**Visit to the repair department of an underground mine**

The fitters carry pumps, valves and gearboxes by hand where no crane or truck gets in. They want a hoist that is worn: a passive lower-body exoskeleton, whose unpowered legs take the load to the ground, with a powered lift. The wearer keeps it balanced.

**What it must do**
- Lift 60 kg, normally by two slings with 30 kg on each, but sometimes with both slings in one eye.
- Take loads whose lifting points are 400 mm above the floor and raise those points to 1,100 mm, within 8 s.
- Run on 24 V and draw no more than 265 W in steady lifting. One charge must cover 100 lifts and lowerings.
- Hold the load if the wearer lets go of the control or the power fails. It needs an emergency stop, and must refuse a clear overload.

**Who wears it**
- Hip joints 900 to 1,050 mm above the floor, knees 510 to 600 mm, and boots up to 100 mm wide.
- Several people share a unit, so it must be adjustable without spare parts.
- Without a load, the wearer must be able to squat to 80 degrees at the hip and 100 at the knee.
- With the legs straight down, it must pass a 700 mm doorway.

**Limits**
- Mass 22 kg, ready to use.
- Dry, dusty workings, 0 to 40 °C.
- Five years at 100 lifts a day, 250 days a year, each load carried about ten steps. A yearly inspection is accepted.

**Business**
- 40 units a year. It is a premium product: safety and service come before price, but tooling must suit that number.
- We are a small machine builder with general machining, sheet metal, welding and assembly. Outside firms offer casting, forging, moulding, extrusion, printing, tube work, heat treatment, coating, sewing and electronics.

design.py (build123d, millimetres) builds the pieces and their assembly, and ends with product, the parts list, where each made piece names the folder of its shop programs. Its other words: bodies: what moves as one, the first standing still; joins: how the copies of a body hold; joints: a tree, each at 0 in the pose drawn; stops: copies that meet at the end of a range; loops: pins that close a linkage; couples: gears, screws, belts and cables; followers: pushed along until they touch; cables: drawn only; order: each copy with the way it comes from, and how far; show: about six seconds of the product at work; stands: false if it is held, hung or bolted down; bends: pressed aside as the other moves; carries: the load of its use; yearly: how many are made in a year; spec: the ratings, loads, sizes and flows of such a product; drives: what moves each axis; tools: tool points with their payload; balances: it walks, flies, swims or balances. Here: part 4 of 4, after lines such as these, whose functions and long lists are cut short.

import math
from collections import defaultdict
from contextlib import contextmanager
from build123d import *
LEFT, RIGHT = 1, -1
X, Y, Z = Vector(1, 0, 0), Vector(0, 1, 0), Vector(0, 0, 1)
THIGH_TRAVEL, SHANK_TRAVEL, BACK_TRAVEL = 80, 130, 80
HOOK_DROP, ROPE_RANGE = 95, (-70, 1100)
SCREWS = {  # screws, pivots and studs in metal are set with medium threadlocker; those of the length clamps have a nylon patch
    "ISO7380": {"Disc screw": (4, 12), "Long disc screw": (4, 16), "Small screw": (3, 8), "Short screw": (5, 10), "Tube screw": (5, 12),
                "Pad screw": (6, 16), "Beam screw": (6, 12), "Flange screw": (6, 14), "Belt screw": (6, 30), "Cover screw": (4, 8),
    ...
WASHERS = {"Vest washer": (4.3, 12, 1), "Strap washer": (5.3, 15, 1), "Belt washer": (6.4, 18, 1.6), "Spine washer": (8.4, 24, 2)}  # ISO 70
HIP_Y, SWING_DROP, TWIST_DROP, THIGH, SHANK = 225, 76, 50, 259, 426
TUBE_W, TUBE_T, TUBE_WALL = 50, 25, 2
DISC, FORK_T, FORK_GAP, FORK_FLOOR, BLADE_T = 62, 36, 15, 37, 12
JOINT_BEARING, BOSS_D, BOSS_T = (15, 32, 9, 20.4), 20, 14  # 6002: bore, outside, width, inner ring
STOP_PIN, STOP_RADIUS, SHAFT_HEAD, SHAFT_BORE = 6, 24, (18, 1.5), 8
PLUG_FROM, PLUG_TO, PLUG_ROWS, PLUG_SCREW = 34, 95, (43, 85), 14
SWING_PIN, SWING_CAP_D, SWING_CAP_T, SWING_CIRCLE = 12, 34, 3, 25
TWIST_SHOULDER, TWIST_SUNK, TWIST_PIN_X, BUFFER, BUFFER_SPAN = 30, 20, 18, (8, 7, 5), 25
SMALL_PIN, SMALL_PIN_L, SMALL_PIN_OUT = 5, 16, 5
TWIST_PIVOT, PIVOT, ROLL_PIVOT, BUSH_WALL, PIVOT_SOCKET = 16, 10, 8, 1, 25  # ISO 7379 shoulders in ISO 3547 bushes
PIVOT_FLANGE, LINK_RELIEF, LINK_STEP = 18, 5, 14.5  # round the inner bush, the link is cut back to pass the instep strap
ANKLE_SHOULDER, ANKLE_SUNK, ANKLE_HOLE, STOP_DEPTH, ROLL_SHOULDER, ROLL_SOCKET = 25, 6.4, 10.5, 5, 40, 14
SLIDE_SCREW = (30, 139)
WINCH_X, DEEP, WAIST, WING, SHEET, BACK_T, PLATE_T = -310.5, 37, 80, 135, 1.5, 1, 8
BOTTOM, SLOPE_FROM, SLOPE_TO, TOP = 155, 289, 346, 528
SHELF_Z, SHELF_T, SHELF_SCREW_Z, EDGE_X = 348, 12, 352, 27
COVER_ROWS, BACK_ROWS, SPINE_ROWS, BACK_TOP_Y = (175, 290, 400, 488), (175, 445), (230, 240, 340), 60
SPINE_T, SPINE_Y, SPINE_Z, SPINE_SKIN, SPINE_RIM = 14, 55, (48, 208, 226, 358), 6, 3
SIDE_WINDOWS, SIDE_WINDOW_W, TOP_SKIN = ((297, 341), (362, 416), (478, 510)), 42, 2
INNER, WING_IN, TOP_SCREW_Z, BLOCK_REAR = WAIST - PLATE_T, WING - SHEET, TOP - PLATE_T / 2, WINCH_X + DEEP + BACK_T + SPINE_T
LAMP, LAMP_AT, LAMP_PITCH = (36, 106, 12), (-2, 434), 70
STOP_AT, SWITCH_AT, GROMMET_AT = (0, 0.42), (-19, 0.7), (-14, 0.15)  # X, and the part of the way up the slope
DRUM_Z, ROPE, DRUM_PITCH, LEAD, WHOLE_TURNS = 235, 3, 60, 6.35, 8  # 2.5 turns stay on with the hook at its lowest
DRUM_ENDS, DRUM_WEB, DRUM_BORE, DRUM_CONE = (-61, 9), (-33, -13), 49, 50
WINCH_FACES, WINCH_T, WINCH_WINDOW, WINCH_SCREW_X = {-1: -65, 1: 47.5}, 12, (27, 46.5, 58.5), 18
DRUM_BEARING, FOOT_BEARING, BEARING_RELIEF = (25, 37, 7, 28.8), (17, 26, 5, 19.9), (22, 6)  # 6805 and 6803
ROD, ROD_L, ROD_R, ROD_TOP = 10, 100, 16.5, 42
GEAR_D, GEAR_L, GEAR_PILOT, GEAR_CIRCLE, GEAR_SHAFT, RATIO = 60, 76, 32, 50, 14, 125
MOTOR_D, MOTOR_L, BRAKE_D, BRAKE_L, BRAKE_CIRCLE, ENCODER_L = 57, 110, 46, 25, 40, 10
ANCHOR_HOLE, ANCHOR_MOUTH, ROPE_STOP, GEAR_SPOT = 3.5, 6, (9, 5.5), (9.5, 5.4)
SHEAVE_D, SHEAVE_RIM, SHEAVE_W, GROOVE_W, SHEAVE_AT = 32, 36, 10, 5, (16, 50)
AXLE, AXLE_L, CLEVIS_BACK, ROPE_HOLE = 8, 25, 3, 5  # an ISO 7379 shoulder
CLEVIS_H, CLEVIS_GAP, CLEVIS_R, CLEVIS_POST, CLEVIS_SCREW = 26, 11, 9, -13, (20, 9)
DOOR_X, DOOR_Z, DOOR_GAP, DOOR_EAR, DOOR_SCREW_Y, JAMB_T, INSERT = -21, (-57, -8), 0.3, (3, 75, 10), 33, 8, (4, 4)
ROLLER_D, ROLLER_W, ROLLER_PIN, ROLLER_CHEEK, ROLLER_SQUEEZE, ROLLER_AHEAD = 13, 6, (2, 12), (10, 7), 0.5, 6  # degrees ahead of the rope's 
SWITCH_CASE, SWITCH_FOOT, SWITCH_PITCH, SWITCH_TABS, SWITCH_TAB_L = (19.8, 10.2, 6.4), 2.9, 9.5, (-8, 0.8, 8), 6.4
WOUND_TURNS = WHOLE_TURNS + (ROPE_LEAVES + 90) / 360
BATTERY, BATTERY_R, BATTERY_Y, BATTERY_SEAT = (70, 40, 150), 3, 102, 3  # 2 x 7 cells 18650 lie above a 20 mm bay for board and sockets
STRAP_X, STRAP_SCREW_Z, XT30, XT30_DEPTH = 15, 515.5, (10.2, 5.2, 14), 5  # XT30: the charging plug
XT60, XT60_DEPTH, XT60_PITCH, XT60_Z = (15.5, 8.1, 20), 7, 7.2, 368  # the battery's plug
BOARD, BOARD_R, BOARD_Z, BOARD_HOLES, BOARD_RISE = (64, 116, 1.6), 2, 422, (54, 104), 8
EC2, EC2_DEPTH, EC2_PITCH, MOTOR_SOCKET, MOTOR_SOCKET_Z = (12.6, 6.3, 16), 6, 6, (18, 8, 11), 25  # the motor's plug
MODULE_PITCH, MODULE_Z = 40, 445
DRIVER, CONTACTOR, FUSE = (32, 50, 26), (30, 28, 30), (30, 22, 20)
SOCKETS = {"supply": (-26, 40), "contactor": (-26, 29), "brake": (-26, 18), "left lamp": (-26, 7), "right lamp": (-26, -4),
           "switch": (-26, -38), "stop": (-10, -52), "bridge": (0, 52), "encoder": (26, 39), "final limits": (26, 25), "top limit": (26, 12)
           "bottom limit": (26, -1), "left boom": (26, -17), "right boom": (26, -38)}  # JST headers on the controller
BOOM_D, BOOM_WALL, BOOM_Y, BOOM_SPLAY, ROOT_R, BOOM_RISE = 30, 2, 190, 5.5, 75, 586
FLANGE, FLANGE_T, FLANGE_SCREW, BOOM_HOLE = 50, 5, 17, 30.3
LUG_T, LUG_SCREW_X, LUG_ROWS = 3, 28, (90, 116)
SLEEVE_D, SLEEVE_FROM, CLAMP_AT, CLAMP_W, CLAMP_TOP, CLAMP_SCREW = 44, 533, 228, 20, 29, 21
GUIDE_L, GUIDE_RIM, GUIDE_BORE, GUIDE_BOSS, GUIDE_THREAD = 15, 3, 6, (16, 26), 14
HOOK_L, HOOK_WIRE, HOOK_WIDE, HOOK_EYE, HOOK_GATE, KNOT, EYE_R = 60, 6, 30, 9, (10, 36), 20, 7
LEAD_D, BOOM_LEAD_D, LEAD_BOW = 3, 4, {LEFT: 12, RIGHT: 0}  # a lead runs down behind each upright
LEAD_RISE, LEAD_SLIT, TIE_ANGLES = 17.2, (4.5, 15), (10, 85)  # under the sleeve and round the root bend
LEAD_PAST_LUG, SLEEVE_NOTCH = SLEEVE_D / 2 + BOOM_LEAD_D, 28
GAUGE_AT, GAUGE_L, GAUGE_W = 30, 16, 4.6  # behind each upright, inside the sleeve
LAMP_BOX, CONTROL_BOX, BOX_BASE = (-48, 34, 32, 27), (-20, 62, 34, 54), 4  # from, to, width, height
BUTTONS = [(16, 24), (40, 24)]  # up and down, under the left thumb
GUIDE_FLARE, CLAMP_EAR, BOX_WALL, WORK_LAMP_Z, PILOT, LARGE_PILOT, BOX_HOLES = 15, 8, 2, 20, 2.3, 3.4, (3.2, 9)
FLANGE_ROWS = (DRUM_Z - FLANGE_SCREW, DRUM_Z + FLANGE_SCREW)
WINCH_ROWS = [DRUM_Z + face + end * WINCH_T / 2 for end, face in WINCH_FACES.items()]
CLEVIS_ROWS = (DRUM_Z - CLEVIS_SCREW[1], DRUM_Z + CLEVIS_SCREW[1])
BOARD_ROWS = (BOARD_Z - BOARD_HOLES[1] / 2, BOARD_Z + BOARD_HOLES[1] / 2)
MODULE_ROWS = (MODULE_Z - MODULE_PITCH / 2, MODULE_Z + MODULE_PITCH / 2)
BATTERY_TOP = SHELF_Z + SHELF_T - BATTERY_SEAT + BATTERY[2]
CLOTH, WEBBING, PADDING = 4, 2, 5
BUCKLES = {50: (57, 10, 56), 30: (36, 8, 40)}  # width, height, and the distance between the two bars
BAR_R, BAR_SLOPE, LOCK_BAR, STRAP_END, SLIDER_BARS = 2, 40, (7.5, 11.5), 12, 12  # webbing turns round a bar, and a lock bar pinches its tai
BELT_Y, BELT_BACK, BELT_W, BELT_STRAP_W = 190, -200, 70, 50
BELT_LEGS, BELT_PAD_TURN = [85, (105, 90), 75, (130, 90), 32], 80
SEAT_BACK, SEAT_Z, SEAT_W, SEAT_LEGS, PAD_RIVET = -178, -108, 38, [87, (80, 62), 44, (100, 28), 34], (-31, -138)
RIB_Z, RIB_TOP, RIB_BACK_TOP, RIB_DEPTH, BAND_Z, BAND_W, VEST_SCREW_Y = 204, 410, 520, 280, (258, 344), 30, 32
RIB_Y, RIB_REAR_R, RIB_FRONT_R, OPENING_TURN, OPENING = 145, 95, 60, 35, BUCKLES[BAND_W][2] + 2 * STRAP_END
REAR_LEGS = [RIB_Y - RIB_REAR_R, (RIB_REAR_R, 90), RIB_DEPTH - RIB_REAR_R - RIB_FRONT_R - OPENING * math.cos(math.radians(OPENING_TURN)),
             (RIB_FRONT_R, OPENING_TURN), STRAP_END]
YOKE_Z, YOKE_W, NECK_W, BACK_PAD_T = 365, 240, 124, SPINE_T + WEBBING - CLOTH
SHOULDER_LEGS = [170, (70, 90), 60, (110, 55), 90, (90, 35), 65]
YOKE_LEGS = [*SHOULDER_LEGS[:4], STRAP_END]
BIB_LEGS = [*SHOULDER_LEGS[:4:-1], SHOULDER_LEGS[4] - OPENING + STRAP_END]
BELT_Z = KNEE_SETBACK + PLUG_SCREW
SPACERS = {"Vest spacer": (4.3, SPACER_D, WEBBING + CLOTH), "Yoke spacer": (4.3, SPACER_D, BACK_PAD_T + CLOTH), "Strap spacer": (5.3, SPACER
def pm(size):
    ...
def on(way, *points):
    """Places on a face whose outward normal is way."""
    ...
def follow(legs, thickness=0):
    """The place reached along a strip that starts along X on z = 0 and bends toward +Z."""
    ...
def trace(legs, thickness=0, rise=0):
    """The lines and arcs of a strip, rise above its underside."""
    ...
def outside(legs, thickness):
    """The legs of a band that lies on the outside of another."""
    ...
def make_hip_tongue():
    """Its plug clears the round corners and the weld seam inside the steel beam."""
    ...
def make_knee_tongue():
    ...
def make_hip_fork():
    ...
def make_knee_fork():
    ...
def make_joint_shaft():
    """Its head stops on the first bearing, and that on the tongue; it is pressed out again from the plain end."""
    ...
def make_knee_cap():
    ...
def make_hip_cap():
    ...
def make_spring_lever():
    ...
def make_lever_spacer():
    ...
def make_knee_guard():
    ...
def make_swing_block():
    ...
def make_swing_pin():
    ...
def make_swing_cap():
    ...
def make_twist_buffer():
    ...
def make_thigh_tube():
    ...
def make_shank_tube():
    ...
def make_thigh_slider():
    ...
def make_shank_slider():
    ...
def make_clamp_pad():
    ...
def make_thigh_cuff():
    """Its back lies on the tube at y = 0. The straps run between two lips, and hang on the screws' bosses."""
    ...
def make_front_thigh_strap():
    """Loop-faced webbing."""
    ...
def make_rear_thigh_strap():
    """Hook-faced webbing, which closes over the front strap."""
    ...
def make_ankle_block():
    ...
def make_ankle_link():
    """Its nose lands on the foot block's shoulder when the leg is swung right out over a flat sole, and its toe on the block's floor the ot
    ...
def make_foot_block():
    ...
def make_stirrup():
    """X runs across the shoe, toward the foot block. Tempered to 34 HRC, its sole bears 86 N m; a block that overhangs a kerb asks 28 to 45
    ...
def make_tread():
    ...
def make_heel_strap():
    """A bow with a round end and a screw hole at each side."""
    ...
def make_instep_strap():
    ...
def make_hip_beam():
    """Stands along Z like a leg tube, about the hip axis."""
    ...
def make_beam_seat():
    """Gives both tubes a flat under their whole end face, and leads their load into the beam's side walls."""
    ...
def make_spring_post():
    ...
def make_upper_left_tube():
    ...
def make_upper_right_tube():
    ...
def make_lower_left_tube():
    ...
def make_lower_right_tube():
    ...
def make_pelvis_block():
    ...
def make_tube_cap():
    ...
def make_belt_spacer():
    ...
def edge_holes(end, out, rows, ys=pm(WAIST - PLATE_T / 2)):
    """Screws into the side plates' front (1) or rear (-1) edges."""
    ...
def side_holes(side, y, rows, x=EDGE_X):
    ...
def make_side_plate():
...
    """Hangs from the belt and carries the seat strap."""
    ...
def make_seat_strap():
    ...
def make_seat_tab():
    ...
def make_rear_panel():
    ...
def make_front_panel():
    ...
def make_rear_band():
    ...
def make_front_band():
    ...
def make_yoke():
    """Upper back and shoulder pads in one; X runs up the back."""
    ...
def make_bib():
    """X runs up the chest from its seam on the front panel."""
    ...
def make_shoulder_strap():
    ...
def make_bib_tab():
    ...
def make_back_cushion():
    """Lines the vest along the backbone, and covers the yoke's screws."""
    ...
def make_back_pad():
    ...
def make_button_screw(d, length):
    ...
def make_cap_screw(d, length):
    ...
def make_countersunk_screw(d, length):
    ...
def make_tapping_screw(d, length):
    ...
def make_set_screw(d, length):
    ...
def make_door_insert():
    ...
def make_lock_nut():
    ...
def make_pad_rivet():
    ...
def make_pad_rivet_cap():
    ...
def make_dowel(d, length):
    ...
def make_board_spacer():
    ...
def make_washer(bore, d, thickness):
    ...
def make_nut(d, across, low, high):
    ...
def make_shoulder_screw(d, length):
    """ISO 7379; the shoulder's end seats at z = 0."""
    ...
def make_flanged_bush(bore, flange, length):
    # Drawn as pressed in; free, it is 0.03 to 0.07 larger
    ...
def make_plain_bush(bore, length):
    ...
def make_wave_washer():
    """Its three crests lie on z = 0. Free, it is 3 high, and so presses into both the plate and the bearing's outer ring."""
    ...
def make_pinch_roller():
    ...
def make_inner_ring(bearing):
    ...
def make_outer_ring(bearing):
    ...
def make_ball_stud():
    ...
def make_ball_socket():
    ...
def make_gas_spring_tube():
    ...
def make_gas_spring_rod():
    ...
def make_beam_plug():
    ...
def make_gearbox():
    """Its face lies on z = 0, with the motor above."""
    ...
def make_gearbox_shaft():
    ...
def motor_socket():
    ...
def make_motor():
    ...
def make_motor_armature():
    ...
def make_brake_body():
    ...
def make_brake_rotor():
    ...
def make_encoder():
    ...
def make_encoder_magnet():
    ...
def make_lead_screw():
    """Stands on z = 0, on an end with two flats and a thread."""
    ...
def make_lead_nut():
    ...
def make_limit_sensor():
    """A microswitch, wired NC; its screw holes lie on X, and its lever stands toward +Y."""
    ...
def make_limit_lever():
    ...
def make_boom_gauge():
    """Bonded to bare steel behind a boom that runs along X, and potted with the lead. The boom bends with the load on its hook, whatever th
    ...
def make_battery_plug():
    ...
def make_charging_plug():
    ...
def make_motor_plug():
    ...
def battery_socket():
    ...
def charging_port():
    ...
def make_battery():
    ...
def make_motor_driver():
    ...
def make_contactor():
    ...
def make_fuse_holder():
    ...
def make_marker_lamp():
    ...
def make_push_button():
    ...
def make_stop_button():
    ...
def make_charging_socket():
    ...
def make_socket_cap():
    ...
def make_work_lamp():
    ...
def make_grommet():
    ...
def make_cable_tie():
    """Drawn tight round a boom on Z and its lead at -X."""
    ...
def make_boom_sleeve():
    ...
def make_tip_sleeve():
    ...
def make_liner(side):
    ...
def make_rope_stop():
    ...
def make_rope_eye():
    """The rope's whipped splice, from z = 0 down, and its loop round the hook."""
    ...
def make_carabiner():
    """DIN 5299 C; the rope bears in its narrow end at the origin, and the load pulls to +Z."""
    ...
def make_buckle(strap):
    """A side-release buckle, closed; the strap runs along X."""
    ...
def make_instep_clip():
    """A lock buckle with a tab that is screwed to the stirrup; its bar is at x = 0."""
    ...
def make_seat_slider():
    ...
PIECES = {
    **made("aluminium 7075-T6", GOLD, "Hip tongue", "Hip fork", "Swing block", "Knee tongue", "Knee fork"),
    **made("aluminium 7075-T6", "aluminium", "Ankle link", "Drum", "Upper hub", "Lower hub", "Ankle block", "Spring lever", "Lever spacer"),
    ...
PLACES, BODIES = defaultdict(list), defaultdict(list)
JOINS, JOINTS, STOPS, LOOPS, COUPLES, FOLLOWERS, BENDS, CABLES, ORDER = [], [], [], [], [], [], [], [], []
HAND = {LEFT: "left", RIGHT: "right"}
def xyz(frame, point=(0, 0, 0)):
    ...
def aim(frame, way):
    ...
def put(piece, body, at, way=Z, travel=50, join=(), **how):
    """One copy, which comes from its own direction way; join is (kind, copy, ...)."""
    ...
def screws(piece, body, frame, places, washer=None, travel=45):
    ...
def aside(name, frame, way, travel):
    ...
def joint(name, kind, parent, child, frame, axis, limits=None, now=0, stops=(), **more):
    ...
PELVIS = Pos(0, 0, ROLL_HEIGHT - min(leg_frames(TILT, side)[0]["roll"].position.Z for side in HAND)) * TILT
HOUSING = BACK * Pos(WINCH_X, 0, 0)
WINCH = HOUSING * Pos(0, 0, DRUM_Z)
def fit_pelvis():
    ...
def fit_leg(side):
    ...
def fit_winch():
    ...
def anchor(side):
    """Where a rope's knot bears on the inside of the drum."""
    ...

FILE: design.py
def wound_rope(side):
    """Stations of a rope from its knot, along the drum's groove and round its sheave."""
    knot, steps = Pos(0, 0, DRUM_Z) * anchor(side), 8 * WHOLE_TURNS
    stations = [(xyz(knot, (0, 0, z)), Y * -side) for z in (ROPE_STOP[1], -ROPE)]
    for part in [0.02 / WOUND_TURNS] + [k / steps for k in range(1, steps + 1)]:
        out = (X * side).rotate(Axis.Z, 360 * WOUND_TURNS * part - 90)
        stations.append((out * DRUM_PITCH / 2 + Z * (DRUM_Z - LEAD * WOUND_TURNS * (1 - part)), Z.cross(out) + Z * LEAD / math.pi / DRUM_PITCH))
    sheave = Vector(side * SHEAVE_AT[0], side * SHEAVE_AT[1], DRUM_Z)
    return stations + [(sheave - out * SHEAVE_D / 2, Z.cross(out)), (sheave - X * side * SHEAVE_D / 2, Y * side), ((0, side * INNER, DRUM_Z), Y * side)]


def fit_sheave(side):
    body, frame = f"{HAND[side]} sheave", WINCH * Rot(0, 0, 180 * (side == RIGHT))
    at = frame * Pos(*SHEAVE_AT)
    with aside(f"{body} block", frame, -Y, 30):
        put("Sheave clevis", "back", frame)
        with aside(f"{body} with bush", frame, X, 40):
            sheave = put("Sheave", body, at)
            put("Sheave bush", body, at, join=("press", sheave))
        put("Sheave axle", "back", at * Pos(0, 0, CLEVIS_H / 2 - AXLE_L))
        put("Axle nut", "back", at * on(-Z, (0, 0, -CLEVIS_H / 2))[0])
    screws("Top screw", "back", HOUSING, side_holes(side, WAIST, CLEVIS_ROWS, CLEVIS_SCREW[0]))
    joint(body, "hinge", "back", body, at, Z)


def fit_side_plate(side):
    with aside(f"{HAND[side]} side plate", HOUSING, Y * side, 60):
        put("Side plate", "back", HOUSING * Pos(0, side * (WAIST - PLATE_T / 2), 0))
        fit_sheave(side)
        put("Shelf", "back", HOUSING * Rot(0, 0, 180 * (side == RIGHT)), Y)
        screws("Long disc screw", "back", HOUSING, side_holes(-side, -INNER, [SHELF_SCREW_Z]))
        for name, z in [("Motor driver", MODULE_Z)] if side == RIGHT else zip(("Fuse holder", "Contactor"), MODULE_ROWS):
            put(name, "back", HOUSING * Plane((0, side * INNER, z), x_dir=X, z_dir=Y * -side).location)
        screws("Small screw", "back", HOUSING, side_holes(-side, 3 - INNER, MODULE_ROWS, MODULE_PITCH / 2))
    screws("Frame screw", "back", HOUSING, side_holes(side, WAIST, WINCH_ROWS, WINCH_SCREW_X))


def fit_panel_part(name, at, wall):
    put(name, "back", at, travel=40)
    put(f"{name} nut", "back", at * Pos(0, 0, -wall), -Z, 20)


def fit_wing_cover(side):
    with aside(f"{HAND[side]} wing cover", HOUSING, -X, 90):
        cover = put(f"{HAND[side].title()} wing cover", "back", HOUSING)
        put("Marker lamp", "back", HOUSING * Plane((LAMP_AT[0], side * WING, LAMP_AT[1]), x_dir=X, z_dir=Y * side).location)
        screws("Cover screw", "back", HOUSING, lamp_holes(-side, -WING_IN))
        for name, where in [("Charging socket", STOP_AT)] if side == LEFT else [("Stop button", STOP_AT), ("Main switch", SWITCH_AT)]:
            fit_panel_part(name, HOUSING * on_slope(side, *where), SHEET)
        if side == LEFT:
            put("Charging socket cap", "back", HOUSING * on_slope(side, *STOP_AT))
    holes = side_holes(side, WING, [SHELF_SCREW_Z, TOP_SCREW_Z])
    screws("Black cover screw", "back", HOUSING, holes[::2], travel=15)
    screws("Cover screw", "back", HOUSING, holes[1::2], travel=15)
    put("Grommet", "back", HOUSING * on_slope(side, *GROMMET_AT), travel=10, join=("snap", cover))


def fit_covers():
    """They close the housing once the ropes are threaded and the leads plugged in, and come off with the booms in place."""
    put("Shroud door", "back", WINCH, -X)
    screws("Small screw", "back", WINCH, door_holes(DOOR_EAR[0]))
    for side in (RIGHT, LEFT):
        fit_wing_cover(side)
    put("Rear cover", "back", HOUSING * Plane((-DEEP - SHEET, 0, TOP), x_dir=-Z, z_dir=X).location, -Z, 90)
    screws("Panel screw", "back", HOUSING, edge_holes(-1, SHEET, COVER_ROWS))


def fit_back():
    with aside("back housing", HOUSING, -X, 60):
        fit_winch()
        fit_side_plate(LEFT)
        put("Set screw", "drum cage", WINCH * set_screw_hole())  # only now, when the wave washer has seated the cage on its lower bearing
        fit_side_plate(RIGHT)
        corners_of_board = side_holes(RIGHT, WAIST, BOARD_ROWS)
        screws("Board spacer", "back", HOUSING, corners_of_board)
        put("Controller board", "back", HOUSING * Pos(0, -WAIST - BOARD_RISE, BOARD_Z) * Rot(90, 0, 0))
        screws("Board screw", "back", HOUSING, [at * Pos(0, 0, BOARD_RISE + BOARD[2]) for at in corners_of_board])
        pack = HOUSING * Pos(0, BATTERY_Y, BATTERY_TOP)
        battery = put("Battery", "back", pack, travel=180)
        put("Battery plug", "back", pack * battery_socket(), travel=20, join=("press", battery))  # its spring contacts grip, and a hand pulls it
        put("Charging plug", "back", pack * charging_port(), travel=20, join=("press", battery))
        for x in pm(STRAP_X):
            put("Battery strap", "back", HOUSING * Plane((x, WAIST, BATTERY_TOP + 2 * SHEET + battery_strap_legs()[0]), x_dir=-Z, z_dir=Y).location)
        screws("Small screw", "back", HOUSING, side_holes(LEFT, WAIST + SHEET, [STRAP_SCREW_Z], STRAP_X))
        put("Top plate", "back", HOUSING)
        screws("Top screw", "back", HOUSING, top_holes())
        put("Back plate", "back", HOUSING, X)
        screws("Panel screw", "back", HOUSING, edge_holes(1, BACK_T, BACK_ROWS) + edge_holes(1, BACK_T, [TOP_SCREW_Z], pm(BACK_TOP_Y)))
        spine = put("Spine", "back", HOUSING, X)
        screws("Spine screw", "back", HOUSING, edge_holes(1, BACK_T + SPINE_T, SPINE_ROWS))
    clamps = screws("Spine clamp screw", "pelvis", HOUSING, on(-X, *[(DEEP + BACK_T, y, SLIDE_SCREW[1]) for y in pm(SLIDE_SCREW[0])]), "Spine washer")
    joint("back height", "slide", "pelvis", "back", HOUSING * Pos(DEEP + BACK_T + SPINE_T / 2, 0, SLIDE_SCREW[1]), Z, (0, BACK_TRAVEL),
          stops=[(clamps[0], spine)] * 2, holds_by=["Spine washer-1", spine])


def cable(d, finish, frame, stations, end=()):
    """stations are (point, direction) on the back."""
    CABLES.append({"d": d, "finish": finish, "through": [["back", xyz(frame, p), aim(frame, way)] for p, way in stations] + list(end)})


def rounded(points, radius=10):
    """Stations along straight runs whose corners are rounded."""
    points = [Vector(p) for p in points]
    ways = [(b - a).normalized() for a, b in zip(points, points[1:])]
    stations = [(points[0], ways[0])]
    for corner, before, after in zip(points[1:], ways, ways[1:]):
        reach = radius * math.tan(math.radians(before.get_angle(after)) / 2)
        stations += [(corner - before * reach, before), (corner + after * reach, after)] if reach > 2 else [(corner, before + after)]
    return stations + [(points[-1], ways[-1])]


def stations_on(edges):
    return [(edge @ (k / 4), edge % (k / 4)) for edge in edges for k in range(1, 5)]


def fit_box(side, clamp, boom):
    name, box = ("Control box", CONTROL_BOX) if side == LEFT else ("Lamp box", LAMP_BOX)
    at = clamp * Pos(0, 0, CLAMP_TOP)
    with aside(name.lower(), clamp, Z, 40):
        saddle = put("Clamp saddle", "back", clamp)
        put(f"{name} base", "back", at)
        screws("Box screw", "back", at, saddle_holes(BOX_BASE))
        with aside(f"{name.lower()} shell", at, Z, 30):
            shell = put(name, "back", at)
            if side == LEFT:
                for hole in button_holes():
                    fit_panel_part("Push button", at * hole, BOX_WALL)
            else:
                put("Work lamp", "back", at * on(X, (box[1], 0, WORK_LAMP_Z))[0], join=("glue", shell))
        screws("Box screw", "back", at, lid_holes(box, 0), travel=15)
    put("Clamp strap", "back", clamp * Rot(180, 0, 0), join=("clamp", boom))
    JOINS.append([saddle, boom, "clamp"])
    screws("Clamp screw", "back", clamp, clamp_holes(-Z, -CLAMP_EAR), travel=25)


def clamp_frame(side):
    return crest_plane(side) * follow(crest_legs()[:2] + [CLAMP_AT]) * Rot(180, 0, 0)


def fit_boom(side):
    hand, crest = HAND[side], HOUSING * crest_plane(side)
    root, tip = HOUSING * root_plane(side), crest * follow(crest_legs())
    with aside(f"{hand} boom", HOUSING, Y * side, 60):  # flange and lug are TIG welded in a jig
        boom = put(f"{hand.title()} boom", "back", HOUSING)
        put("Boom lug", "back", HOUSING * Pos(0, 0, TOP) * Rot(0, 0, 180 * (side == RIGHT)), join=("weld", boom), along=boom)
        put("Boom flange", "back", root * Rot(0, 90, 0), -Z, join=("weld", boom))
        put("Boom gauge", "back", crest * Pos(GAUGE_AT, 0, 0), -Z, 20, join=("glue", boom))
        put("Boom sleeve", "back", crest, join=("glue", boom), along=boom)
        put("Tip sleeve", "back", crest * follow(crest_legs()[:3]), join=("glue", boom), along=boom)
        put(f"{hand.title()} liner", "back", HOUSING, in_place="threaded")  # cut long, so that guide and bush go onto its ends outside the boom
        put("Rope guide", "back", tip * Rot(0, 90, 0), join=("glue", boom))  # low-strength retaining compound, so that the liner can be changed
        put("Liner bush", "back", root * Rot(0, -90, 0), join=("glue", boom))
    for hole in side_holes(side, WAIST + FLANGE_T, FLANGE_ROWS, FLANGE_SCREW):
        put("Flange screw", "back", HOUSING * hole, path=[[far * v for v in aim(HOUSING, way)] for far, way in ((20, Y * side), (40, X * hole.position.X))])
    screws("Lug screw", "back", HOUSING, lug_holes(side, TOP + LUG_T))
    fit_box(side, HOUSING * clamp_frame(side), boom)
    for angle in TIE_ANGLES:
        at = root * follow([root_legs()[0], (ROOT_R, angle)]) * Plane((0, 0, 0), x_dir=Y * -side, z_dir=X).location
        put("Lead tie", "back", at, join=("tie", boom), in_place="tied")

    outlet = Pos(xyz(tip, (GUIDE_RIM + 3, 0, GUIDE_BORE - 1)))
    knot = outlet * Pos(0, 0, -HOOK_DROP)
    hook = knot * Pos(0, 0, ROPE / 2 - KNOT - 2 * EYE_R) * Rot(180, 0, 0)
    put("Carabiner", f"{hand} hook", hook)
    put("Rope eye", f"{hand} hook", knot, in_place="tied")
    joint(f"{hand} rope", "cord", "back", f"{hand} hook", outlet, -Z, ROPE_RANGE)
    stations = wound_rope(side) + stations_on(liner_path(side))
    cable(ROPE, "#cfc77a cord", HOUSING, stations, [["back", xyz(outlet), [0, 0, -1]], [f"{hand} hook", xyz(knot), [0, 0, -1]]])


def fit_buckle(name, body, at, strap, tab=None):
    """The strap is threaded through it and holds by friction; a tab is sewn shut round its other bar."""
    put(name, body, at * Rot(180, 0, 0), join=("sew", tab) if tab else (), along=strap)


def fit_harness():
    def band(frame, x, z, way=X):
        return frame * Plane((x, 0, z), x_dir=Y, z_dir=way).location

    with aside("belt", PELVIS, X, 400):
        pad = put("Belt pad", "pelvis", band(PELVIS, BELT_BACK - PADDING, BELT_Z))
        at = band(PELVIS, BELT_BACK - PADDING - WEBBING, BELT_Z)
        strap = put("Belt strap", "pelvis", at, Y, 80, join=("sew", pad))
        fit_buckle("Belt buckle", "pelvis", at * follow(outside(BELT_LEGS, PADDING) + [BUCKLES[BELT_STRAP_W][2] / 2], WEBBING), strap)
        at, tabs = band(PELVIS, SEAT_BACK - WEBBING, SEAT_Z), {}
        for side, turn in ((RIGHT, 180), (LEFT, 0)):
            with aside(f"{HAND[side]} hip pad", PELVIS, Y * -side, 50):
                flap = put("Hip pad", "pelvis", PELVIS * Pos(0, side * (BELT_Y - PADDING / 2), 0) * Rot(90, 0, 0), join=("sew", pad))
                for name, y, way in (("Pad rivet", BELT_Y - PADDING, -Z), ("Pad rivet cap", BELT_Y, Z)):
                    put(name, "pelvis", PELVIS * on(Y * side, (PAD_RIVET[0], side * y, PAD_RIVET[1]))[0], way, 20)
                tabs[turn] = put("Seat tab", "pelvis", at * Rot(0, 0, turn) * follow(SEAT_LEGS, WEBBING) * Rot(0, 0, 180), -Z, join=("sew", flap))
        seat = put("Seat strap", "pelvis", at, in_place="threaded")
        for turn, tab in tabs.items():
            fit_buckle("Seat slider", "pelvis", at * Rot(0, 0, turn) * follow(SEAT_LEGS[:2] + [SEAT_LEGS[2] / 2], WEBBING), seat, tab)
    for side in (RIGHT, LEFT):
        holes = on(Y * -side, *[(-row, side * (BELT_Y + PADDING), BELT_Z) for row in PLUG_ROWS])
        for row in PLUG_ROWS:
            put("Belt spacer", "pelvis", PELVIS * Plane((-row, side * (HIP_Y - TUBE_T / 2), BELT_Z), x_dir=Z, z_dir=Y * -side).location, X)
        screws("Belt screw", "pelvis", PELVIS, holes, "Belt washer", 60)

    rear = DEEP + BACK_T + SPINE_T + WEBBING
    front = rear + RIB_DEPTH + 2 * CLOTH
    put("Back pad", "back", HOUSING * Plane.YZ.offset(DEEP + BACK_T).location, join=("glue", "Back plate-1"))
    with aside("vest", HOUSING, X, 60):
        rear_panel = put("Rear panel", "back", band(HOUSING, rear, (RIB_Z + RIB_BACK_TOP) / 2))
        at = HOUSING * Plane((rear - CLOTH, 0, YOKE_Z), x_dir=Z, z_dir=X).location
        yoke = put("Yoke", "back", at, X, 180, join=("sew", rear_panel))
        seam = at * follow(SHOULDER_LEGS, CLOTH) * Rot(0, 0, 180)
        bib = put("Bib", "back", seam, -Z)
        for y in pm((YOKE_W + NECK_W) / 4):
            over = at * follow(YOKE_LEGS[:2], CLOTH) * Pos(0, y, -WEBBING)
            straps = [put("Shoulder strap", "back", over, X - Z, join=("sew", yoke)),
                      put("Bib tab", "back", seam * Pos(BIB_LEGS[0] - STRAP_END, -y, -WEBBING), -Z, join=("sew", bib))]
            fit_buckle("Vest buckle", "back", over * follow(outside(YOKE_LEGS[2:-1], CLOTH) + [OPENING / 2], WEBBING), *straps)
        front_panel = put("Front panel", "back", band(HOUSING, front, (RIB_Z + RIB_TOP) / 2, -X), Y, 240, join=("sew", bib))
        for z in BAND_Z[::-1]:
            at = band(HOUSING, rear - WEBBING, z)
            bands = [put("Rear band", "back", at, -Y, 200, join=("sew", rear_panel)),
                     put("Front band", "back", band(HOUSING, front + WEBBING, z, -X), -Z, 70, join=("sew", front_panel))]
            for turn in (0, 180):
                fit_buckle("Vest buckle", "back", at * Rot(0, 0, turn) * follow(outside(REAR_LEGS[:-1], CLOTH) + [OPENING / 2], WEBBING), *bands)
    screws("Vest spacer", "back", HOUSING, edge_holes(1, BACK_T + SPINE_T, BAND_Z, pm(VEST_SCREW_Y)), travel=20)
    screws("Yoke spacer", "back", HOUSING, edge_holes(1, BACK_T, [TOP_SCREW_Z], pm(VEST_SCREW_Y)), travel=20)
    screws("Long disc screw", "back", HOUSING, edge_holes(1, rear + CLOTH - DEEP, BAND_Z, pm(VEST_SCREW_Y)), "Vest washer")
    screws("Yoke screw", "back", HOUSING, edge_holes(1, rear - DEEP, [TOP_SCREW_Z], pm(VEST_SCREW_Y)), "Vest washer")
    put("Back cushion", "back", HOUSING * Plane.YZ.offset(rear + CLOTH).location, join=("glue", rear_panel))

def fit_wiring():
    board, window = -WAIST - BOARD_RISE - BOARD[2], SIDE_WINDOWS[-1]
    motor = DRUM_Z + WINCH_FACES[1] + WINCH_T + GEAR_L
    low, high, encoder = window[0] + 10, window[1] - 9, motor + MOTOR_L + BRAKE_L + ENCODER_L / 2
    relay, fuse, driver = MODULE_ROWS[1], MODULE_ROWS[0], MODULE_Z - DRIVER[1] / 2

    def plug(name, rise):
        x, z = SOCKETS[name][0], BOARD_Z + SOCKETS[name][1]
        return [(x, board, z), (x, board - rise, z)]

    def to_switch(end, kind, tab, way):
        """The last run to a solder tab, which it reaches from way."""
        at = Vector(xyz(Pos(0, 0, DRUM_Z) * limit_frame(end, kind), (SWITCH_TABS[tab], 1 - SWITCH_FOOT - SWITCH_TAB_L, 0)))
        return [at + way, at + way.normalized() * (1.6 if way.Z else 0.25)]

    def past_sheave(side):
        return [(-22 * side, 48 * side, z) for z in (250, 215)]

    def past_brake(x, lane):
        return [(x, -46, high), (lane, -20, high), (lane, 20, high)]

    def to_box(side, inside, box):
        ties = [Pos(-LEAD_RISE, 0, 0) * root_plane(side) * follow([root_legs()[0], (ROOT_R, angle)]) for angle in (TIE_ANGLES[0], 45, TIE_ANGLES[1])]
        out = [xyz(on_slope(side, *GROMMET_AT), (0, 0, z)) for z in (-9, 14)] + [xyz(ties[0], (-26, 0, 0)), xyz(ties[0])]
        behind = [(xyz(at), aim(at, X)) for at in ties[1:]]
        behind += [((-LEAD_RISE - LEAD_BOW[side], side * BOOM_Y, LAMP_AT[1]), Z), (xyz(crest_plane(side), (TOP + LUG_T / 2 - SLEEVE_FROM, 0, -LEAD_PAST_LUG)), Z)]
        under = [crest_plane(side) * edge for edge in trace(crest_legs()[:2] + [CLAMP_AT - CLAMP_W], rise=-LEAD_RISE)[1:]]
        gauge = [(xyz(crest_plane(side), (x, 0, -LEAD_RISE)), Z) for x in (GAUGE_AT, GAUGE_AT + GAUGE_L, crest_legs()[0])]
        last = [(clamp_frame(side) * Pos(p)).position for p in [(-CLAMP_W, 0, LEAD_RISE), (0, 0, LEAD_RISE), *box]]
        cable(BOOM_LEAD_D, "black rubber", HOUSING, rounded(inside + out, 3 * BOOM_LEAD_D) + behind + gauge[:1])
        cable(LEAD_D, "black rubber", HOUSING, gauge[1:] + stations_on(under) + rounded(last)[1:])  # the cores that run on from the gauge

    through_window = {  # the lane in the right side plate's top window, and the way on from there
        "supply": (-12.5, high, [*past_brake(-12.5, -31), (-31, 60, high), (-31, 60, fuse), (-FUSE[0] / 2, 60, fuse)]),
        "contactor": (7.5, high, [*past_brake(7.5, 27), (7.5, 42, high), (7.5, 60, high), (7.5, 60, relay + CONTACTOR[1] / 2)]),
        "bridge": (2.5, high, [(2.5, -56, high), (2.5, -56, driver + DRIVER[1])]),
        "encoder": (-2.5, high, [(-2.5, -55, high), (0, -36, encoder), (0, -BRAKE_D / 2, encoder)]),
        "left lamp": (12.5, high, [*past_brake(12.5, 31), (31, 42, high), (31, 42, 337), (13, 66, 337), (13, 116, 337), (13, 125, 346), (13, 124.2, 410),
                                   (LAMP_AT[0], 124.2, LAMP_AT[1]), (LAMP_AT[0], WING, LAMP_AT[1])]),
        "left boom": (-7.5, high, [*past_brake(-7.5, -27), (-27, 48, high), (-27, 48, 345), xyz(on_slope(LEFT, *GROMMET_AT), (0, 0, -38))]),
        "brake": (2.5, low, [(2.5, -BRAKE_D / 2, low)]),
        "final limits": (7.5, low, [(7.5, -48, low), (33, -28, 470), (33, 25, 400), (16, 50, 315), *to_switch(1, "final limit", 0, X * 13)]),
        "top limit": (12.5, low, [(12.5, -58, low), (31, -56, 468), (31, -56, 340), (17, -53, 310), (17, -53, 270), *past_sheave(RIGHT), *to_switch(-1, "limit", 2, Z * 19)]),
        "bottom limit": (-7.5, low, [(-7.5, -52, low), (-31, -46, 470), (-31, -46, 345), *to_switch(1, "limit", 0, Z * 33)]),
    }
    for k, (name, (x, z, way)) in enumerate(through_window.items()):
        rise = 16 + 2 * k
        points = plug(name, rise) + [(x, board - rise, z), (x, -INNER + 2, z)] + way
        if name == "left boom":
            x, z = BUTTONS[0]
            to_box(LEFT, points, [(0, 0, CLAMP_TOP + z), (x - 2.7, 1, CLAMP_TOP + z)])
        else:
            cable(LEAD_D, "black rubber", HOUSING, rounded(points))
    in_series = to_switch(1, "final limit", 2, Z * -12)[::-1] + past_sheave(LEFT) + to_switch(-1, "final limit", 2, Z * 19)
    cable(LEAD_D, "black rubber", HOUSING, rounded(in_series))
    lamp = CLAMP_TOP + WORK_LAMP_Z - 2.5
    to_box(RIGHT, plug("right boom", 18) + [(-2, board - 18, BOARD_Z + SOCKETS["right boom"][1])] + [(GROMMET_AT[0], y, z) for y, z in ((-97, 355), (-84, 325))], [(0, 0, lamp), (LAMP_BOX[1] - 18, 0, lamp)])
    for colour, tab in (("red", 2.5), ("black", -2.5)):  # the cores that run on to the second button
        cable(1.2, f"{colour} PVC", HOUSING * clamp_frame(LEFT) * Pos(0, 0, CLAMP_TOP), [((bx + tab, 1, bz), X - Z * tab * end) for (bx, bz), end in zip(BUTTONS, pm(1))])
    cable(LEAD_D, "black rubber", HOUSING, rounded(plug("right lamp", 14) + [(LAMP_AT[0], y, LAMP_AT[1]) for y in (-118, -WING)]))
    cable(LEAD_D, "black rubber", HOUSING, rounded(plug("stop", 14) + [(-4, -103, 347), xyz(on_slope(RIGHT, *STOP_AT), (-2.5, 0, -28))]))
    cable(LEAD_D, "black rubber", HOUSING, rounded(plug("switch", 20) + [(-16, -110, 364), (-16, -110, 350), xyz(on_slope(RIGHT, *SWITCH_AT), (2.5, 0, -20))]))
    slack = [(8, 62, 308), (8, 38, 308), (0, 38, 334), (0, BATTERY_Y, 336)]  # enough to lay the left cover aside and pull the charging plug
    socket = [xyz(on_slope(LEFT, *STOP_AT), (2.5, 0, z)) for z in (-16, -27)]
    cable(LEAD_D, "black rubber", HOUSING, rounded([*socket, *slack, (0, BATTERY_Y, BATTERY_TOP - BATTERY[2] + XT30_DEPTH - XT30[2])]))
    minus, plus = [(x, BATTERY_Y - BATTERY[1] / 2 + XT60_DEPTH - XT60[2], XT60_Z) for x in pm(XT60_PITCH / 2)]
    over = [(x, y, (low + high) / 2) for x, y in ((-10, board - 13), (-10, -46), (-27, -20), (-27, 20), (-20, 57))]
    cable(1.2, "black PVC", HOUSING, rounded(plug("supply", 13) + over + [(-20, 57, XT60_Z), minus]))  # the controller's return
    for colour, points in [  # 2.5 mm2 power leads
        ("red", [plus, (plus[0], 54, XT60_Z), (8, 60, fuse - FUSE[1] / 2)]),
        ("red", [(8, 60, fuse + FUSE[1] / 2), (8, 60, relay - CONTACTOR[1] / 2)]),
        ("red", [(-8, 46, relay - CONTACTOR[1] / 2), (-8, 46, 400), (-33, 25, 378), (-33, -25, 378), (-11, -58, 395), (-11, -58, driver)]),
        ("black", [minus, (minus[0], 55, XT60_Z), (-33, 25, 360), (-33, -25, 360), (-11, -65, 385), (-11, -65, driver)]),
        *[(colour, [(x, -60, driver), (x, -60, motor + MOTOR_SOCKET_Z), xyz(Pos(0, 0, motor) * motor_socket(), (x, 0, EC2[2]))])
          for colour, x in zip(("black", "red"), pm(EC2_PITCH / 2))],
    ]:
        cable(3.5, f"{colour} silicone", HOUSING, rounded(points, 12))


fit_pelvis()
for each in (RIGHT, LEFT):
    fit_leg(each)
fit_back()
for each in (RIGHT, LEFT):
    fit_boom(each)
fit_wiring()
fit_covers()
fit_harness()


def copies(name, piece):
    return [at * piece for at in PLACES[name]]


def screw_copies(name):
    makers = {"ISO7380": make_button_screw, "ISO4762": make_cap_screw, "ISO10642": make_countersunk_screw}
    return next(copies(name, makers[standard](*sizes[name])) for standard, sizes in SCREWS.items() if name in sizes)


if __name__ == "__main__":
    assembly = Compound(children=[
        *copies("Hip tongue", make_hip_tongue()),  # Hip tongue
        *copies("Hip fork", make_hip_fork()),  # Hip fork
        *copies("Swing block", make_swing_block()),  # Swing block
        *copies("Knee tongue", make_knee_tongue()),  # Knee tongue
        *copies("Knee fork", make_knee_fork()),  # Knee fork
        *copies("Ankle link", make_ankle_link()),  # Ankle link
        *copies("Drum", make_drum()),  # Drum
        *copies("Upper hub", make_upper_hub()),  # Upper hub
        *copies("Lower hub", make_lower_hub()),  # Lower hub
        *copies("Drum shroud", make_drum_shroud()),  # Drum shroud
        *copies("Shroud door", make_shroud_door()),  # Shroud door
        *copies("Driving rod", make_driving_rod()),  # Driving rod
        *copies("Switch nut", make_switch_nut()),  # Switch nut
        *copies("Spine", make_spine()),  # Spine
        *copies("Thigh slider", make_thigh_slider()),  # Thigh slider
        *copies("Shank slider", make_shank_slider()),  # Shank slider
        *copies("Ankle block", make_ankle_block()),  # Ankle block
        *copies("Motor plate", make_motor_plate()),  # Motor plate
        *copies("Bearing plate", make_bearing_plate()),  # Bearing plate
        *copies("Shelf", make_shelf()),  # Shelf
        *copies("Thigh tube", make_thigh_tube()),  # Thigh tube
        *copies("Shank tube", make_shank_tube()),  # Shank tube
        *copies("Hip cap", make_hip_cap()),  # Hip cap
        *copies("Knee cap", make_knee_cap()),  # Knee cap
        *copies("Foot block", make_foot_block()),  # Foot block
        *copies("Pelvis block", make_pelvis_block()),  # Pelvis block
        *copies("Tube cap", make_tube_cap()),  # Tube cap
        *copies("Side plate", make_side_plate()),  # Side plate
        *copies("Top plate", make_top_plate()),  # Top plate
        *copies("Clamp pad", make_clamp_pad()),  # Clamp pad
        *copies("Swing cap", make_swing_cap()),  # Swing cap
        *copies("Back plate", make_back_plate()),  # Back plate
        *copies("Rear cover", make_rear_cover()),  # Rear cover
        *copies("Left wing cover", make_left_wing_cover()),  # Left wing cover
        *copies("Right wing cover", make_right_wing_cover()),  # Right wing cover
        *copies("Battery strap", make_battery_strap()),  # Battery strap
        *copies("Left boom", make_left_boom()),  # Left boom
        *copies("Right boom", make_right_boom()),  # Right boom
        *copies("Boom flange", make_boom_flange()),  # Boom flange
        *copies("Boom lug", make_boom_lug()),  # Boom lug
        *copies("Hip beam", make_hip_beam()),  # Hip beam
        *copies("Beam seat", make_beam_seat()),  # Beam seat
        *copies("Spring post", make_spring_post()),  # Spring post
        *copies("Upper left tube", make_upper_left_tube()),  # Upper left tube
        *copies("Upper right tube", make_upper_right_tube()),  # Upper right tube
        *copies("Lower left tube", make_lower_left_tube()),  # Lower left tube
        *copies("Lower right tube", make_lower_right_tube()),  # Lower right tube
        *copies("Stirrup", make_stirrup()),  # Stirrup
        *copies("Joint shaft", make_joint_shaft()),  # Joint shaft
        *copies("Swing pin", make_swing_pin()),  # Swing pin
        *copies("Spring lever", make_spring_lever()),  # Spring lever
        *copies("Lever spacer", make_lever_spacer()),  # Lever spacer
        *copies("Rope guide", make_rope_guide()),  # Rope guide
        *copies("Liner bush", make_liner_bush()),  # Liner bush
        *copies("Sheave", make_sheave()),  # Sheave
        *copies("Sheave clevis", make_sheave_clevis()),  # Sheave clevis
        *copies("Belt spacer", make_belt_spacer()),  # Belt spacer
        *copies("Knee guard", make_knee_guard()),  # Knee guard
        *copies("Thigh cuff", make_thigh_cuff()),  # Thigh cuff
        *copies("Control box base", make_control_box_base()),  # Control box base
        *copies("Clamp saddle", make_clamp_saddle()),  # Clamp saddle
        *copies("Clamp strap", make_clamp_strap()),  # Clamp strap
        *copies("Lamp box", make_lamp_box()),  # Lamp box
        *copies("Lamp box base", make_lamp_box_base()),  # Lamp box base
        *copies("Control box", make_control_box()),  # Control box
        *copies("Tread", make_tread()),  # Tread
        *copies("Twist buffer", make_twist_buffer()),  # Twist buffer
        *copies("Back pad", make_back_pad()),  # Back pad
        *copies("Back cushion", make_back_cushion()),  # Back cushion
        *copies("Yoke", make_yoke()),  # Yoke
        *copies("Bib", make_bib()),  # Bib
        *copies("Rear panel", make_rear_panel()),  # Rear panel
        *copies("Front panel", make_front_panel()),  # Front panel
        *copies("Belt pad", make_belt_pad()),  # Belt pad
        *copies("Hip pad", make_hip_pad()),  # Hip pad
        *copies("Front thigh strap", make_front_thigh_strap()),  # Front thigh strap
        *copies("Rear thigh strap", make_rear_thigh_strap()),  # Rear thigh strap
        *copies("Heel strap", make_heel_strap()),  # Heel strap
        *copies("Instep strap", make_instep_strap()),  # Instep strap
        *copies("Shoulder strap", make_shoulder_strap()),  # Shoulder strap
        *copies("Bib tab", make_bib_tab()),  # Bib tab
        *copies("Rear band", make_rear_band()),  # Rear band
        *copies("Front band", make_front_band()),  # Front band
        *copies("Belt strap", make_belt_strap()),  # Belt strap
        *copies("Seat strap", make_seat_strap()),  # Seat strap
        *copies("Seat tab", make_seat_tab()),  # Seat tab
        *copies("Controller board", make_controller_board()),  # Controller board
        *copies("Joint bearing inner", make_inner_ring(JOINT_BEARING)),  # Joint bearing inner
        *copies("Joint bearing outer", make_outer_ring(JOINT_BEARING)),  # Joint bearing outer
        *copies("Drum bearing inner", make_inner_ring(DRUM_BEARING)),  # Drum bearing inner
        *copies("Drum bearing outer", make_outer_ring(DRUM_BEARING)),  # Drum bearing outer
        *copies("Foot bearing inner", make_inner_ring(FOOT_BEARING)),  # Foot bearing inner
        *copies("Foot bearing outer", make_outer_ring(FOOT_BEARING)),  # Foot bearing outer
        *copies("Wave washer", make_wave_washer()),  # Wave washer
        *copies("Pinch roller", make_pinch_roller()),  # Pinch roller
        *copies("Roller pin", make_dowel(*ROLLER_PIN)),  # Roller pin
        *copies("Door insert", make_door_insert()),  # Door insert
        *copies("Lead screw", make_lead_screw()),  # Lead screw
        *copies("Lead nut", make_lead_nut()),  # Lead nut
        *copies("Stop pin", make_dowel(STOP_PIN, FORK_T)),  # Stop pin
        *copies("Small stop pin", make_dowel(SMALL_PIN, SMALL_PIN_L)),  # Small stop pin
        *screw_copies("Disc screw"),  # Disc screw
        *screw_copies("Long disc screw"),  # Long disc screw
        *screw_copies("Small screw"),  # Small screw
        *screw_copies("Short screw"),  # Short screw
        *screw_copies("Tube screw"),  # Tube screw
        *screw_copies("Pad screw"),  # Pad screw
        *screw_copies("Beam screw"),  # Beam screw
        *screw_copies("Flange screw"),  # Flange screw
        *screw_copies("Belt screw"),  # Belt screw
        *screw_copies("Cover screw"),  # Cover screw
        *screw_copies("Panel screw"),  # Panel screw
        *screw_copies("Black cover screw"),  # Black cover screw
        *screw_copies("Lug screw"),  # Lug screw
        *screw_copies("Frame screw"),  # Frame screw
        *screw_copies("Foot screw"),  # Foot screw
        *screw_copies("Strap screw"),  # Strap screw
        *screw_copies("Yoke screw"),  # Yoke screw
        *screw_copies("Board screw"),  # Board screw
        *screw_copies("Cuff screw"),  # Cuff screw
        *screw_copies("Guard screw"),  # Guard screw
        *screw_copies("Tube cap screw"),  # Tube cap screw
        *screw_copies("Gearbox screw"),  # Gearbox screw
        *screw_copies("Brake screw"),  # Brake screw
        *screw_copies("Spine clamp screw"),  # Spine clamp screw
        *screw_copies("Switch screw"),  # Switch screw
        *screw_copies("Top screw"),  # Top screw
        *screw_copies("Spine screw"),  # Spine screw
        *screw_copies("Tenon screw"),  # Tenon screw
        *copies("Box screw", make_tapping_screw(2.9, 13)),  # Box screw
        *copies("Clamp screw", make_tapping_screw(4.2, 19)),  # Clamp screw
        *copies("Set screw", make_set_screw(4, 8)),  # Set screw
        *copies("Tab screw", make_tapping_screw(4.2, 9.5)),  # Tab screw
        *copies("Axle nut", make_lock_nut()),  # Axle nut
        *copies("Pad rivet", make_pad_rivet()),  # Pad rivet
        *copies("Pad rivet cap", make_pad_rivet_cap()),  # Pad rivet cap
        *copies("Vest washer", make_washer(*WASHERS["Vest washer"])),  # Vest washer
        *copies("Strap washer", make_washer(*WASHERS["Strap washer"])),  # Strap washer
        *copies("Belt washer", make_washer(*WASHERS["Belt washer"])),  # Belt washer
        *copies("Spine washer", make_washer(*WASHERS["Spine washer"])),  # Spine washer
        *copies("Board spacer", make_board_spacer()),  # Board spacer
        *copies("Vest spacer", make_washer(*SPACERS["Vest spacer"])),  # Vest spacer
        *copies("Yoke spacer", make_washer(*SPACERS["Yoke spacer"])),  # Yoke spacer
        *copies("Strap spacer", make_washer(*SPACERS["Strap spacer"])),  # Strap spacer
        *copies("Twist pivot", make_shoulder_screw(TWIST_PIVOT, TWIST_SHOULDER + TWIST_SUNK)),  # Twist pivot
        *copies("Ankle pivot", make_shoulder_screw(PIVOT, ANKLE_SHOULDER)),  # Ankle pivot
        *copies("Roll pivot", make_shoulder_screw(ROLL_PIVOT, ROLL_SHOULDER)),  # Roll pivot
        *copies("Sheave axle", make_shoulder_screw(AXLE, AXLE_L)),  # Sheave axle
        *copies("Swing bush", make_flanged_bush(SWING_PIN, 20, 7)),  # Swing bush
        *copies("Twist bush", make_flanged_bush(TWIST_PIVOT, 24, 12)),  # Twist bush
        *copies("Pivot bush", make_flanged_bush(PIVOT, PIVOT_FLANGE, 7)),  # Pivot bush
        *copies("Roll bush", make_flanged_bush(ROLL_PIVOT, 15, 7.5)),  # Roll bush
        *copies("Drum bush", make_plain_bush(ROD, DRUM_WEB[1] - DRUM_WEB[0])),  # Drum bush
        *copies("Sheave bush", make_plain_bush(AXLE, SHEAVE_W)),  # Sheave bush
        *copies("Ball socket", make_ball_socket()),  # Ball socket
        *copies("Ball stud", make_ball_stud()),  # Ball stud
        *copies("Gas spring tube", make_gas_spring_tube()),  # Gas spring tube
        *copies("Gas spring rod", make_gas_spring_rod()),  # Gas spring rod
        *copies("Beam plug", make_beam_plug()),  # Beam plug
        *copies("Gearbox", make_gearbox()),  # Gearbox
        *copies("Gearbox shaft", make_gearbox_shaft()),  # Gearbox shaft
        *copies("Motor", make_motor()),  # Motor
        *copies("Motor armature", make_motor_armature()),  # Motor armature
        *copies("Brake body", make_brake_body()),  # Brake body
        *copies("Brake rotor", make_brake_rotor()),  # Brake rotor
        *copies("Encoder", make_encoder()),  # Encoder
        *copies("Encoder magnet", make_encoder_magnet()),  # Encoder magnet
        *copies("Boom gauge", make_boom_gauge()),  # Boom gauge
        *copies("Limit sensor", make_limit_sensor()),  # Limit sensor
        *copies("Limit lever", make_limit_lever()),  # Limit lever
        *copies("Battery", make_battery()),  # Battery
        *copies("Battery plug", make_battery_plug()),  # Battery plug
        *copies("Charging plug", make_charging_plug()),  # Charging plug
        *copies("Motor plug", make_motor_plug()),  # Motor plug
        *copies("Motor driver", make_motor_driver()),  # Motor driver
        *copies("Contactor", make_contactor()),  # Contactor
        *copies("Fuse holder", make_fuse_holder()),  # Fuse holder
        *copies("Marker lamp", make_marker_lamp()),  # Marker lamp
        *copies("Work lamp", make_work_lamp()),  # Work lamp
        *copies("Push button", make_push_button()),  # Push button
        *copies("Push button nut", make_nut(12, 14, -3, 0)),  # Push button nut
        *copies("Main switch", make_push_button()),  # Main switch
        *copies("Main switch nut", make_nut(12, 14, -3, 0)),  # Main switch nut
        *copies("Stop button", make_stop_button()),  # Stop button
        *copies("Stop button nut", make_nut(16, 19, -3, 0)),  # Stop button nut
        *copies("Charging socket", make_charging_socket()),  # Charging socket
        *copies("Charging socket nut", make_nut(12, 14, -3, 0)),  # Charging socket nut
        *copies("Charging socket cap", make_socket_cap()),  # Charging socket cap
        *copies("Grommet", make_grommet()),  # Grommet
        *copies("Lead tie", make_cable_tie()),  # Lead tie
        *copies("Boom sleeve", make_boom_sleeve()),  # Boom sleeve
        *copies("Tip sleeve", make_tip_sleeve()),  # Tip sleeve
        *copies("Left liner", make_liner(LEFT)),  # Left liner
        *copies("Right liner", make_liner(RIGHT)),  # Right liner
        *copies("Rope eye", make_rope_eye()),  # Rope eye
        *copies("Rope stop", make_rope_stop()),  # Rope stop
        *copies("Carabiner", make_carabiner()),  # Carabiner
        *copies("Belt buckle", make_buckle(BELT_STRAP_W)),  # Belt buckle
        *copies("Vest buckle", make_buckle(BAND_W)),  # Vest buckle
        *copies("Seat slider", make_seat_slider()),  # Seat slider
        *copies("Instep clip", make_instep_clip()),  # Instep clip
    ])

product = {
    "name": "ExoHeaver wearable hoist exoskeleton",
    "yearly": 40,
    "pieces": PIECES,
    "bodies": dict(BODIES),
    "joins": JOINS,
    "joints": JOINTS,
    "stops": STOPS,
    "loops": LOOPS,
    "couples": COUPLES,
    "followers": FOLLOWERS,
    "bends": BENDS,
    # 0.45 N m x 125 x 0.72 at the drum. With the sheaves', rollers' and lead screw's losses, 60 kg ask 30 N m at a friction of 0.10 in liners and guides,
    # and 38 at 0.15, dusty and from rest. The driver's current limit sets the peak. 33.6 rpm wind 0.106 m/s.
    "drives": [{"joint": "winch", "by": ["Motor-1", "Motor armature-1"], "rated": 40, "peak": 46, "speed": 202, "brake": True}],
    "tools": [{"on": f"Carabiner-{k + 1}", "at": xyz(at, (0, 0, HOOK_L - 2 * HOOK_WIRE)), "payload_kg": 30} for k, at in enumerate(PLACES["Carabiner"])],
    "balances": True,
    # Rails: battery 24 V, 20 A > fuse 20 A > contactor > motor driver > keyed plug > motor, 10.5 A rated and 12 A at most, on 2.5 mm2.
    # Control 24 V, 1 A: from the holder's 3 A fuse by the supply lead, through the board's 2 A fuse and the main switch, and back to the battery's plug.
    # Safe 24 V, 0.4 A: through the NC contacts of the stop button and both final limits; it feeds the contactor's coil and both buttons,
    # so each of the three cuts the motor and drops the brake.
    # Lift and lower, 24 V, 0.3 A: each through its button and that direction's NC limit switch. Either feeds the brake, and each is the only source of the
    # driver's input for its own direction, which the processor can only pull down; so an open limit blocks its direction whatever the processor does.
    # It pulls them down in pulses to hold the whole draw at 265 W, by the pack's voltage and the driver's current output, which comes back in the bridge's lead.
    # 5 V, 0.1 A: the board's converter, for the processor, both gauges with their amplifiers, the encoder and the driver's logic.
    # Each of SOCKETS has one lead, and the supply a return besides: outputs to contactor, brake, bridge and both lamps; inputs from encoder and limit switches; each boom's serves its gauge and its box.
    # The gauges end a lift at 33 kg on either hook, and a lowering when the load has landed; the processor keeps the pack's last tenth for lowering.
    # The charging socket goes to the pack's charging port.
    "cables": CABLES,
    "order": ORDER,
    "show": [
        {"move": {"left hip": 40, "left knee": 68, "left swing": 8, "left twist": -8, "left ankle": 12}, "seconds": 1},
        {"move": {"left hip": 11.5, "left knee": 0, "left swing": 9, "left twist": -8, "left ankle": 10, "left roll": 7}, "seconds": 0.8},
        {"move": {"winch": 1750}, "seconds": 2},
        {"move": {"winch": 0}, "seconds": 2},
        {"move": {"right hip": 55, "right knee": 70, "right ankle": -12, "right swing": -5, "right twist": 8, "right roll": -4}, "seconds": 0.9},
        {"move": {"right hip": 0, "right knee": 0, "right ankle": 0, "right swing": 0, "right twist": 0, "right roll": 0}, "seconds": 0.7},
    ],
    "carries": [{"on": [f"Carabiner-{k}"], "newtons": 294} for k in (1, 2)],
    "stands": False,  # it is worn, or hung up by its booms
    "spec": {"grams": 22000, "volts": 24, "watts": 265},
}
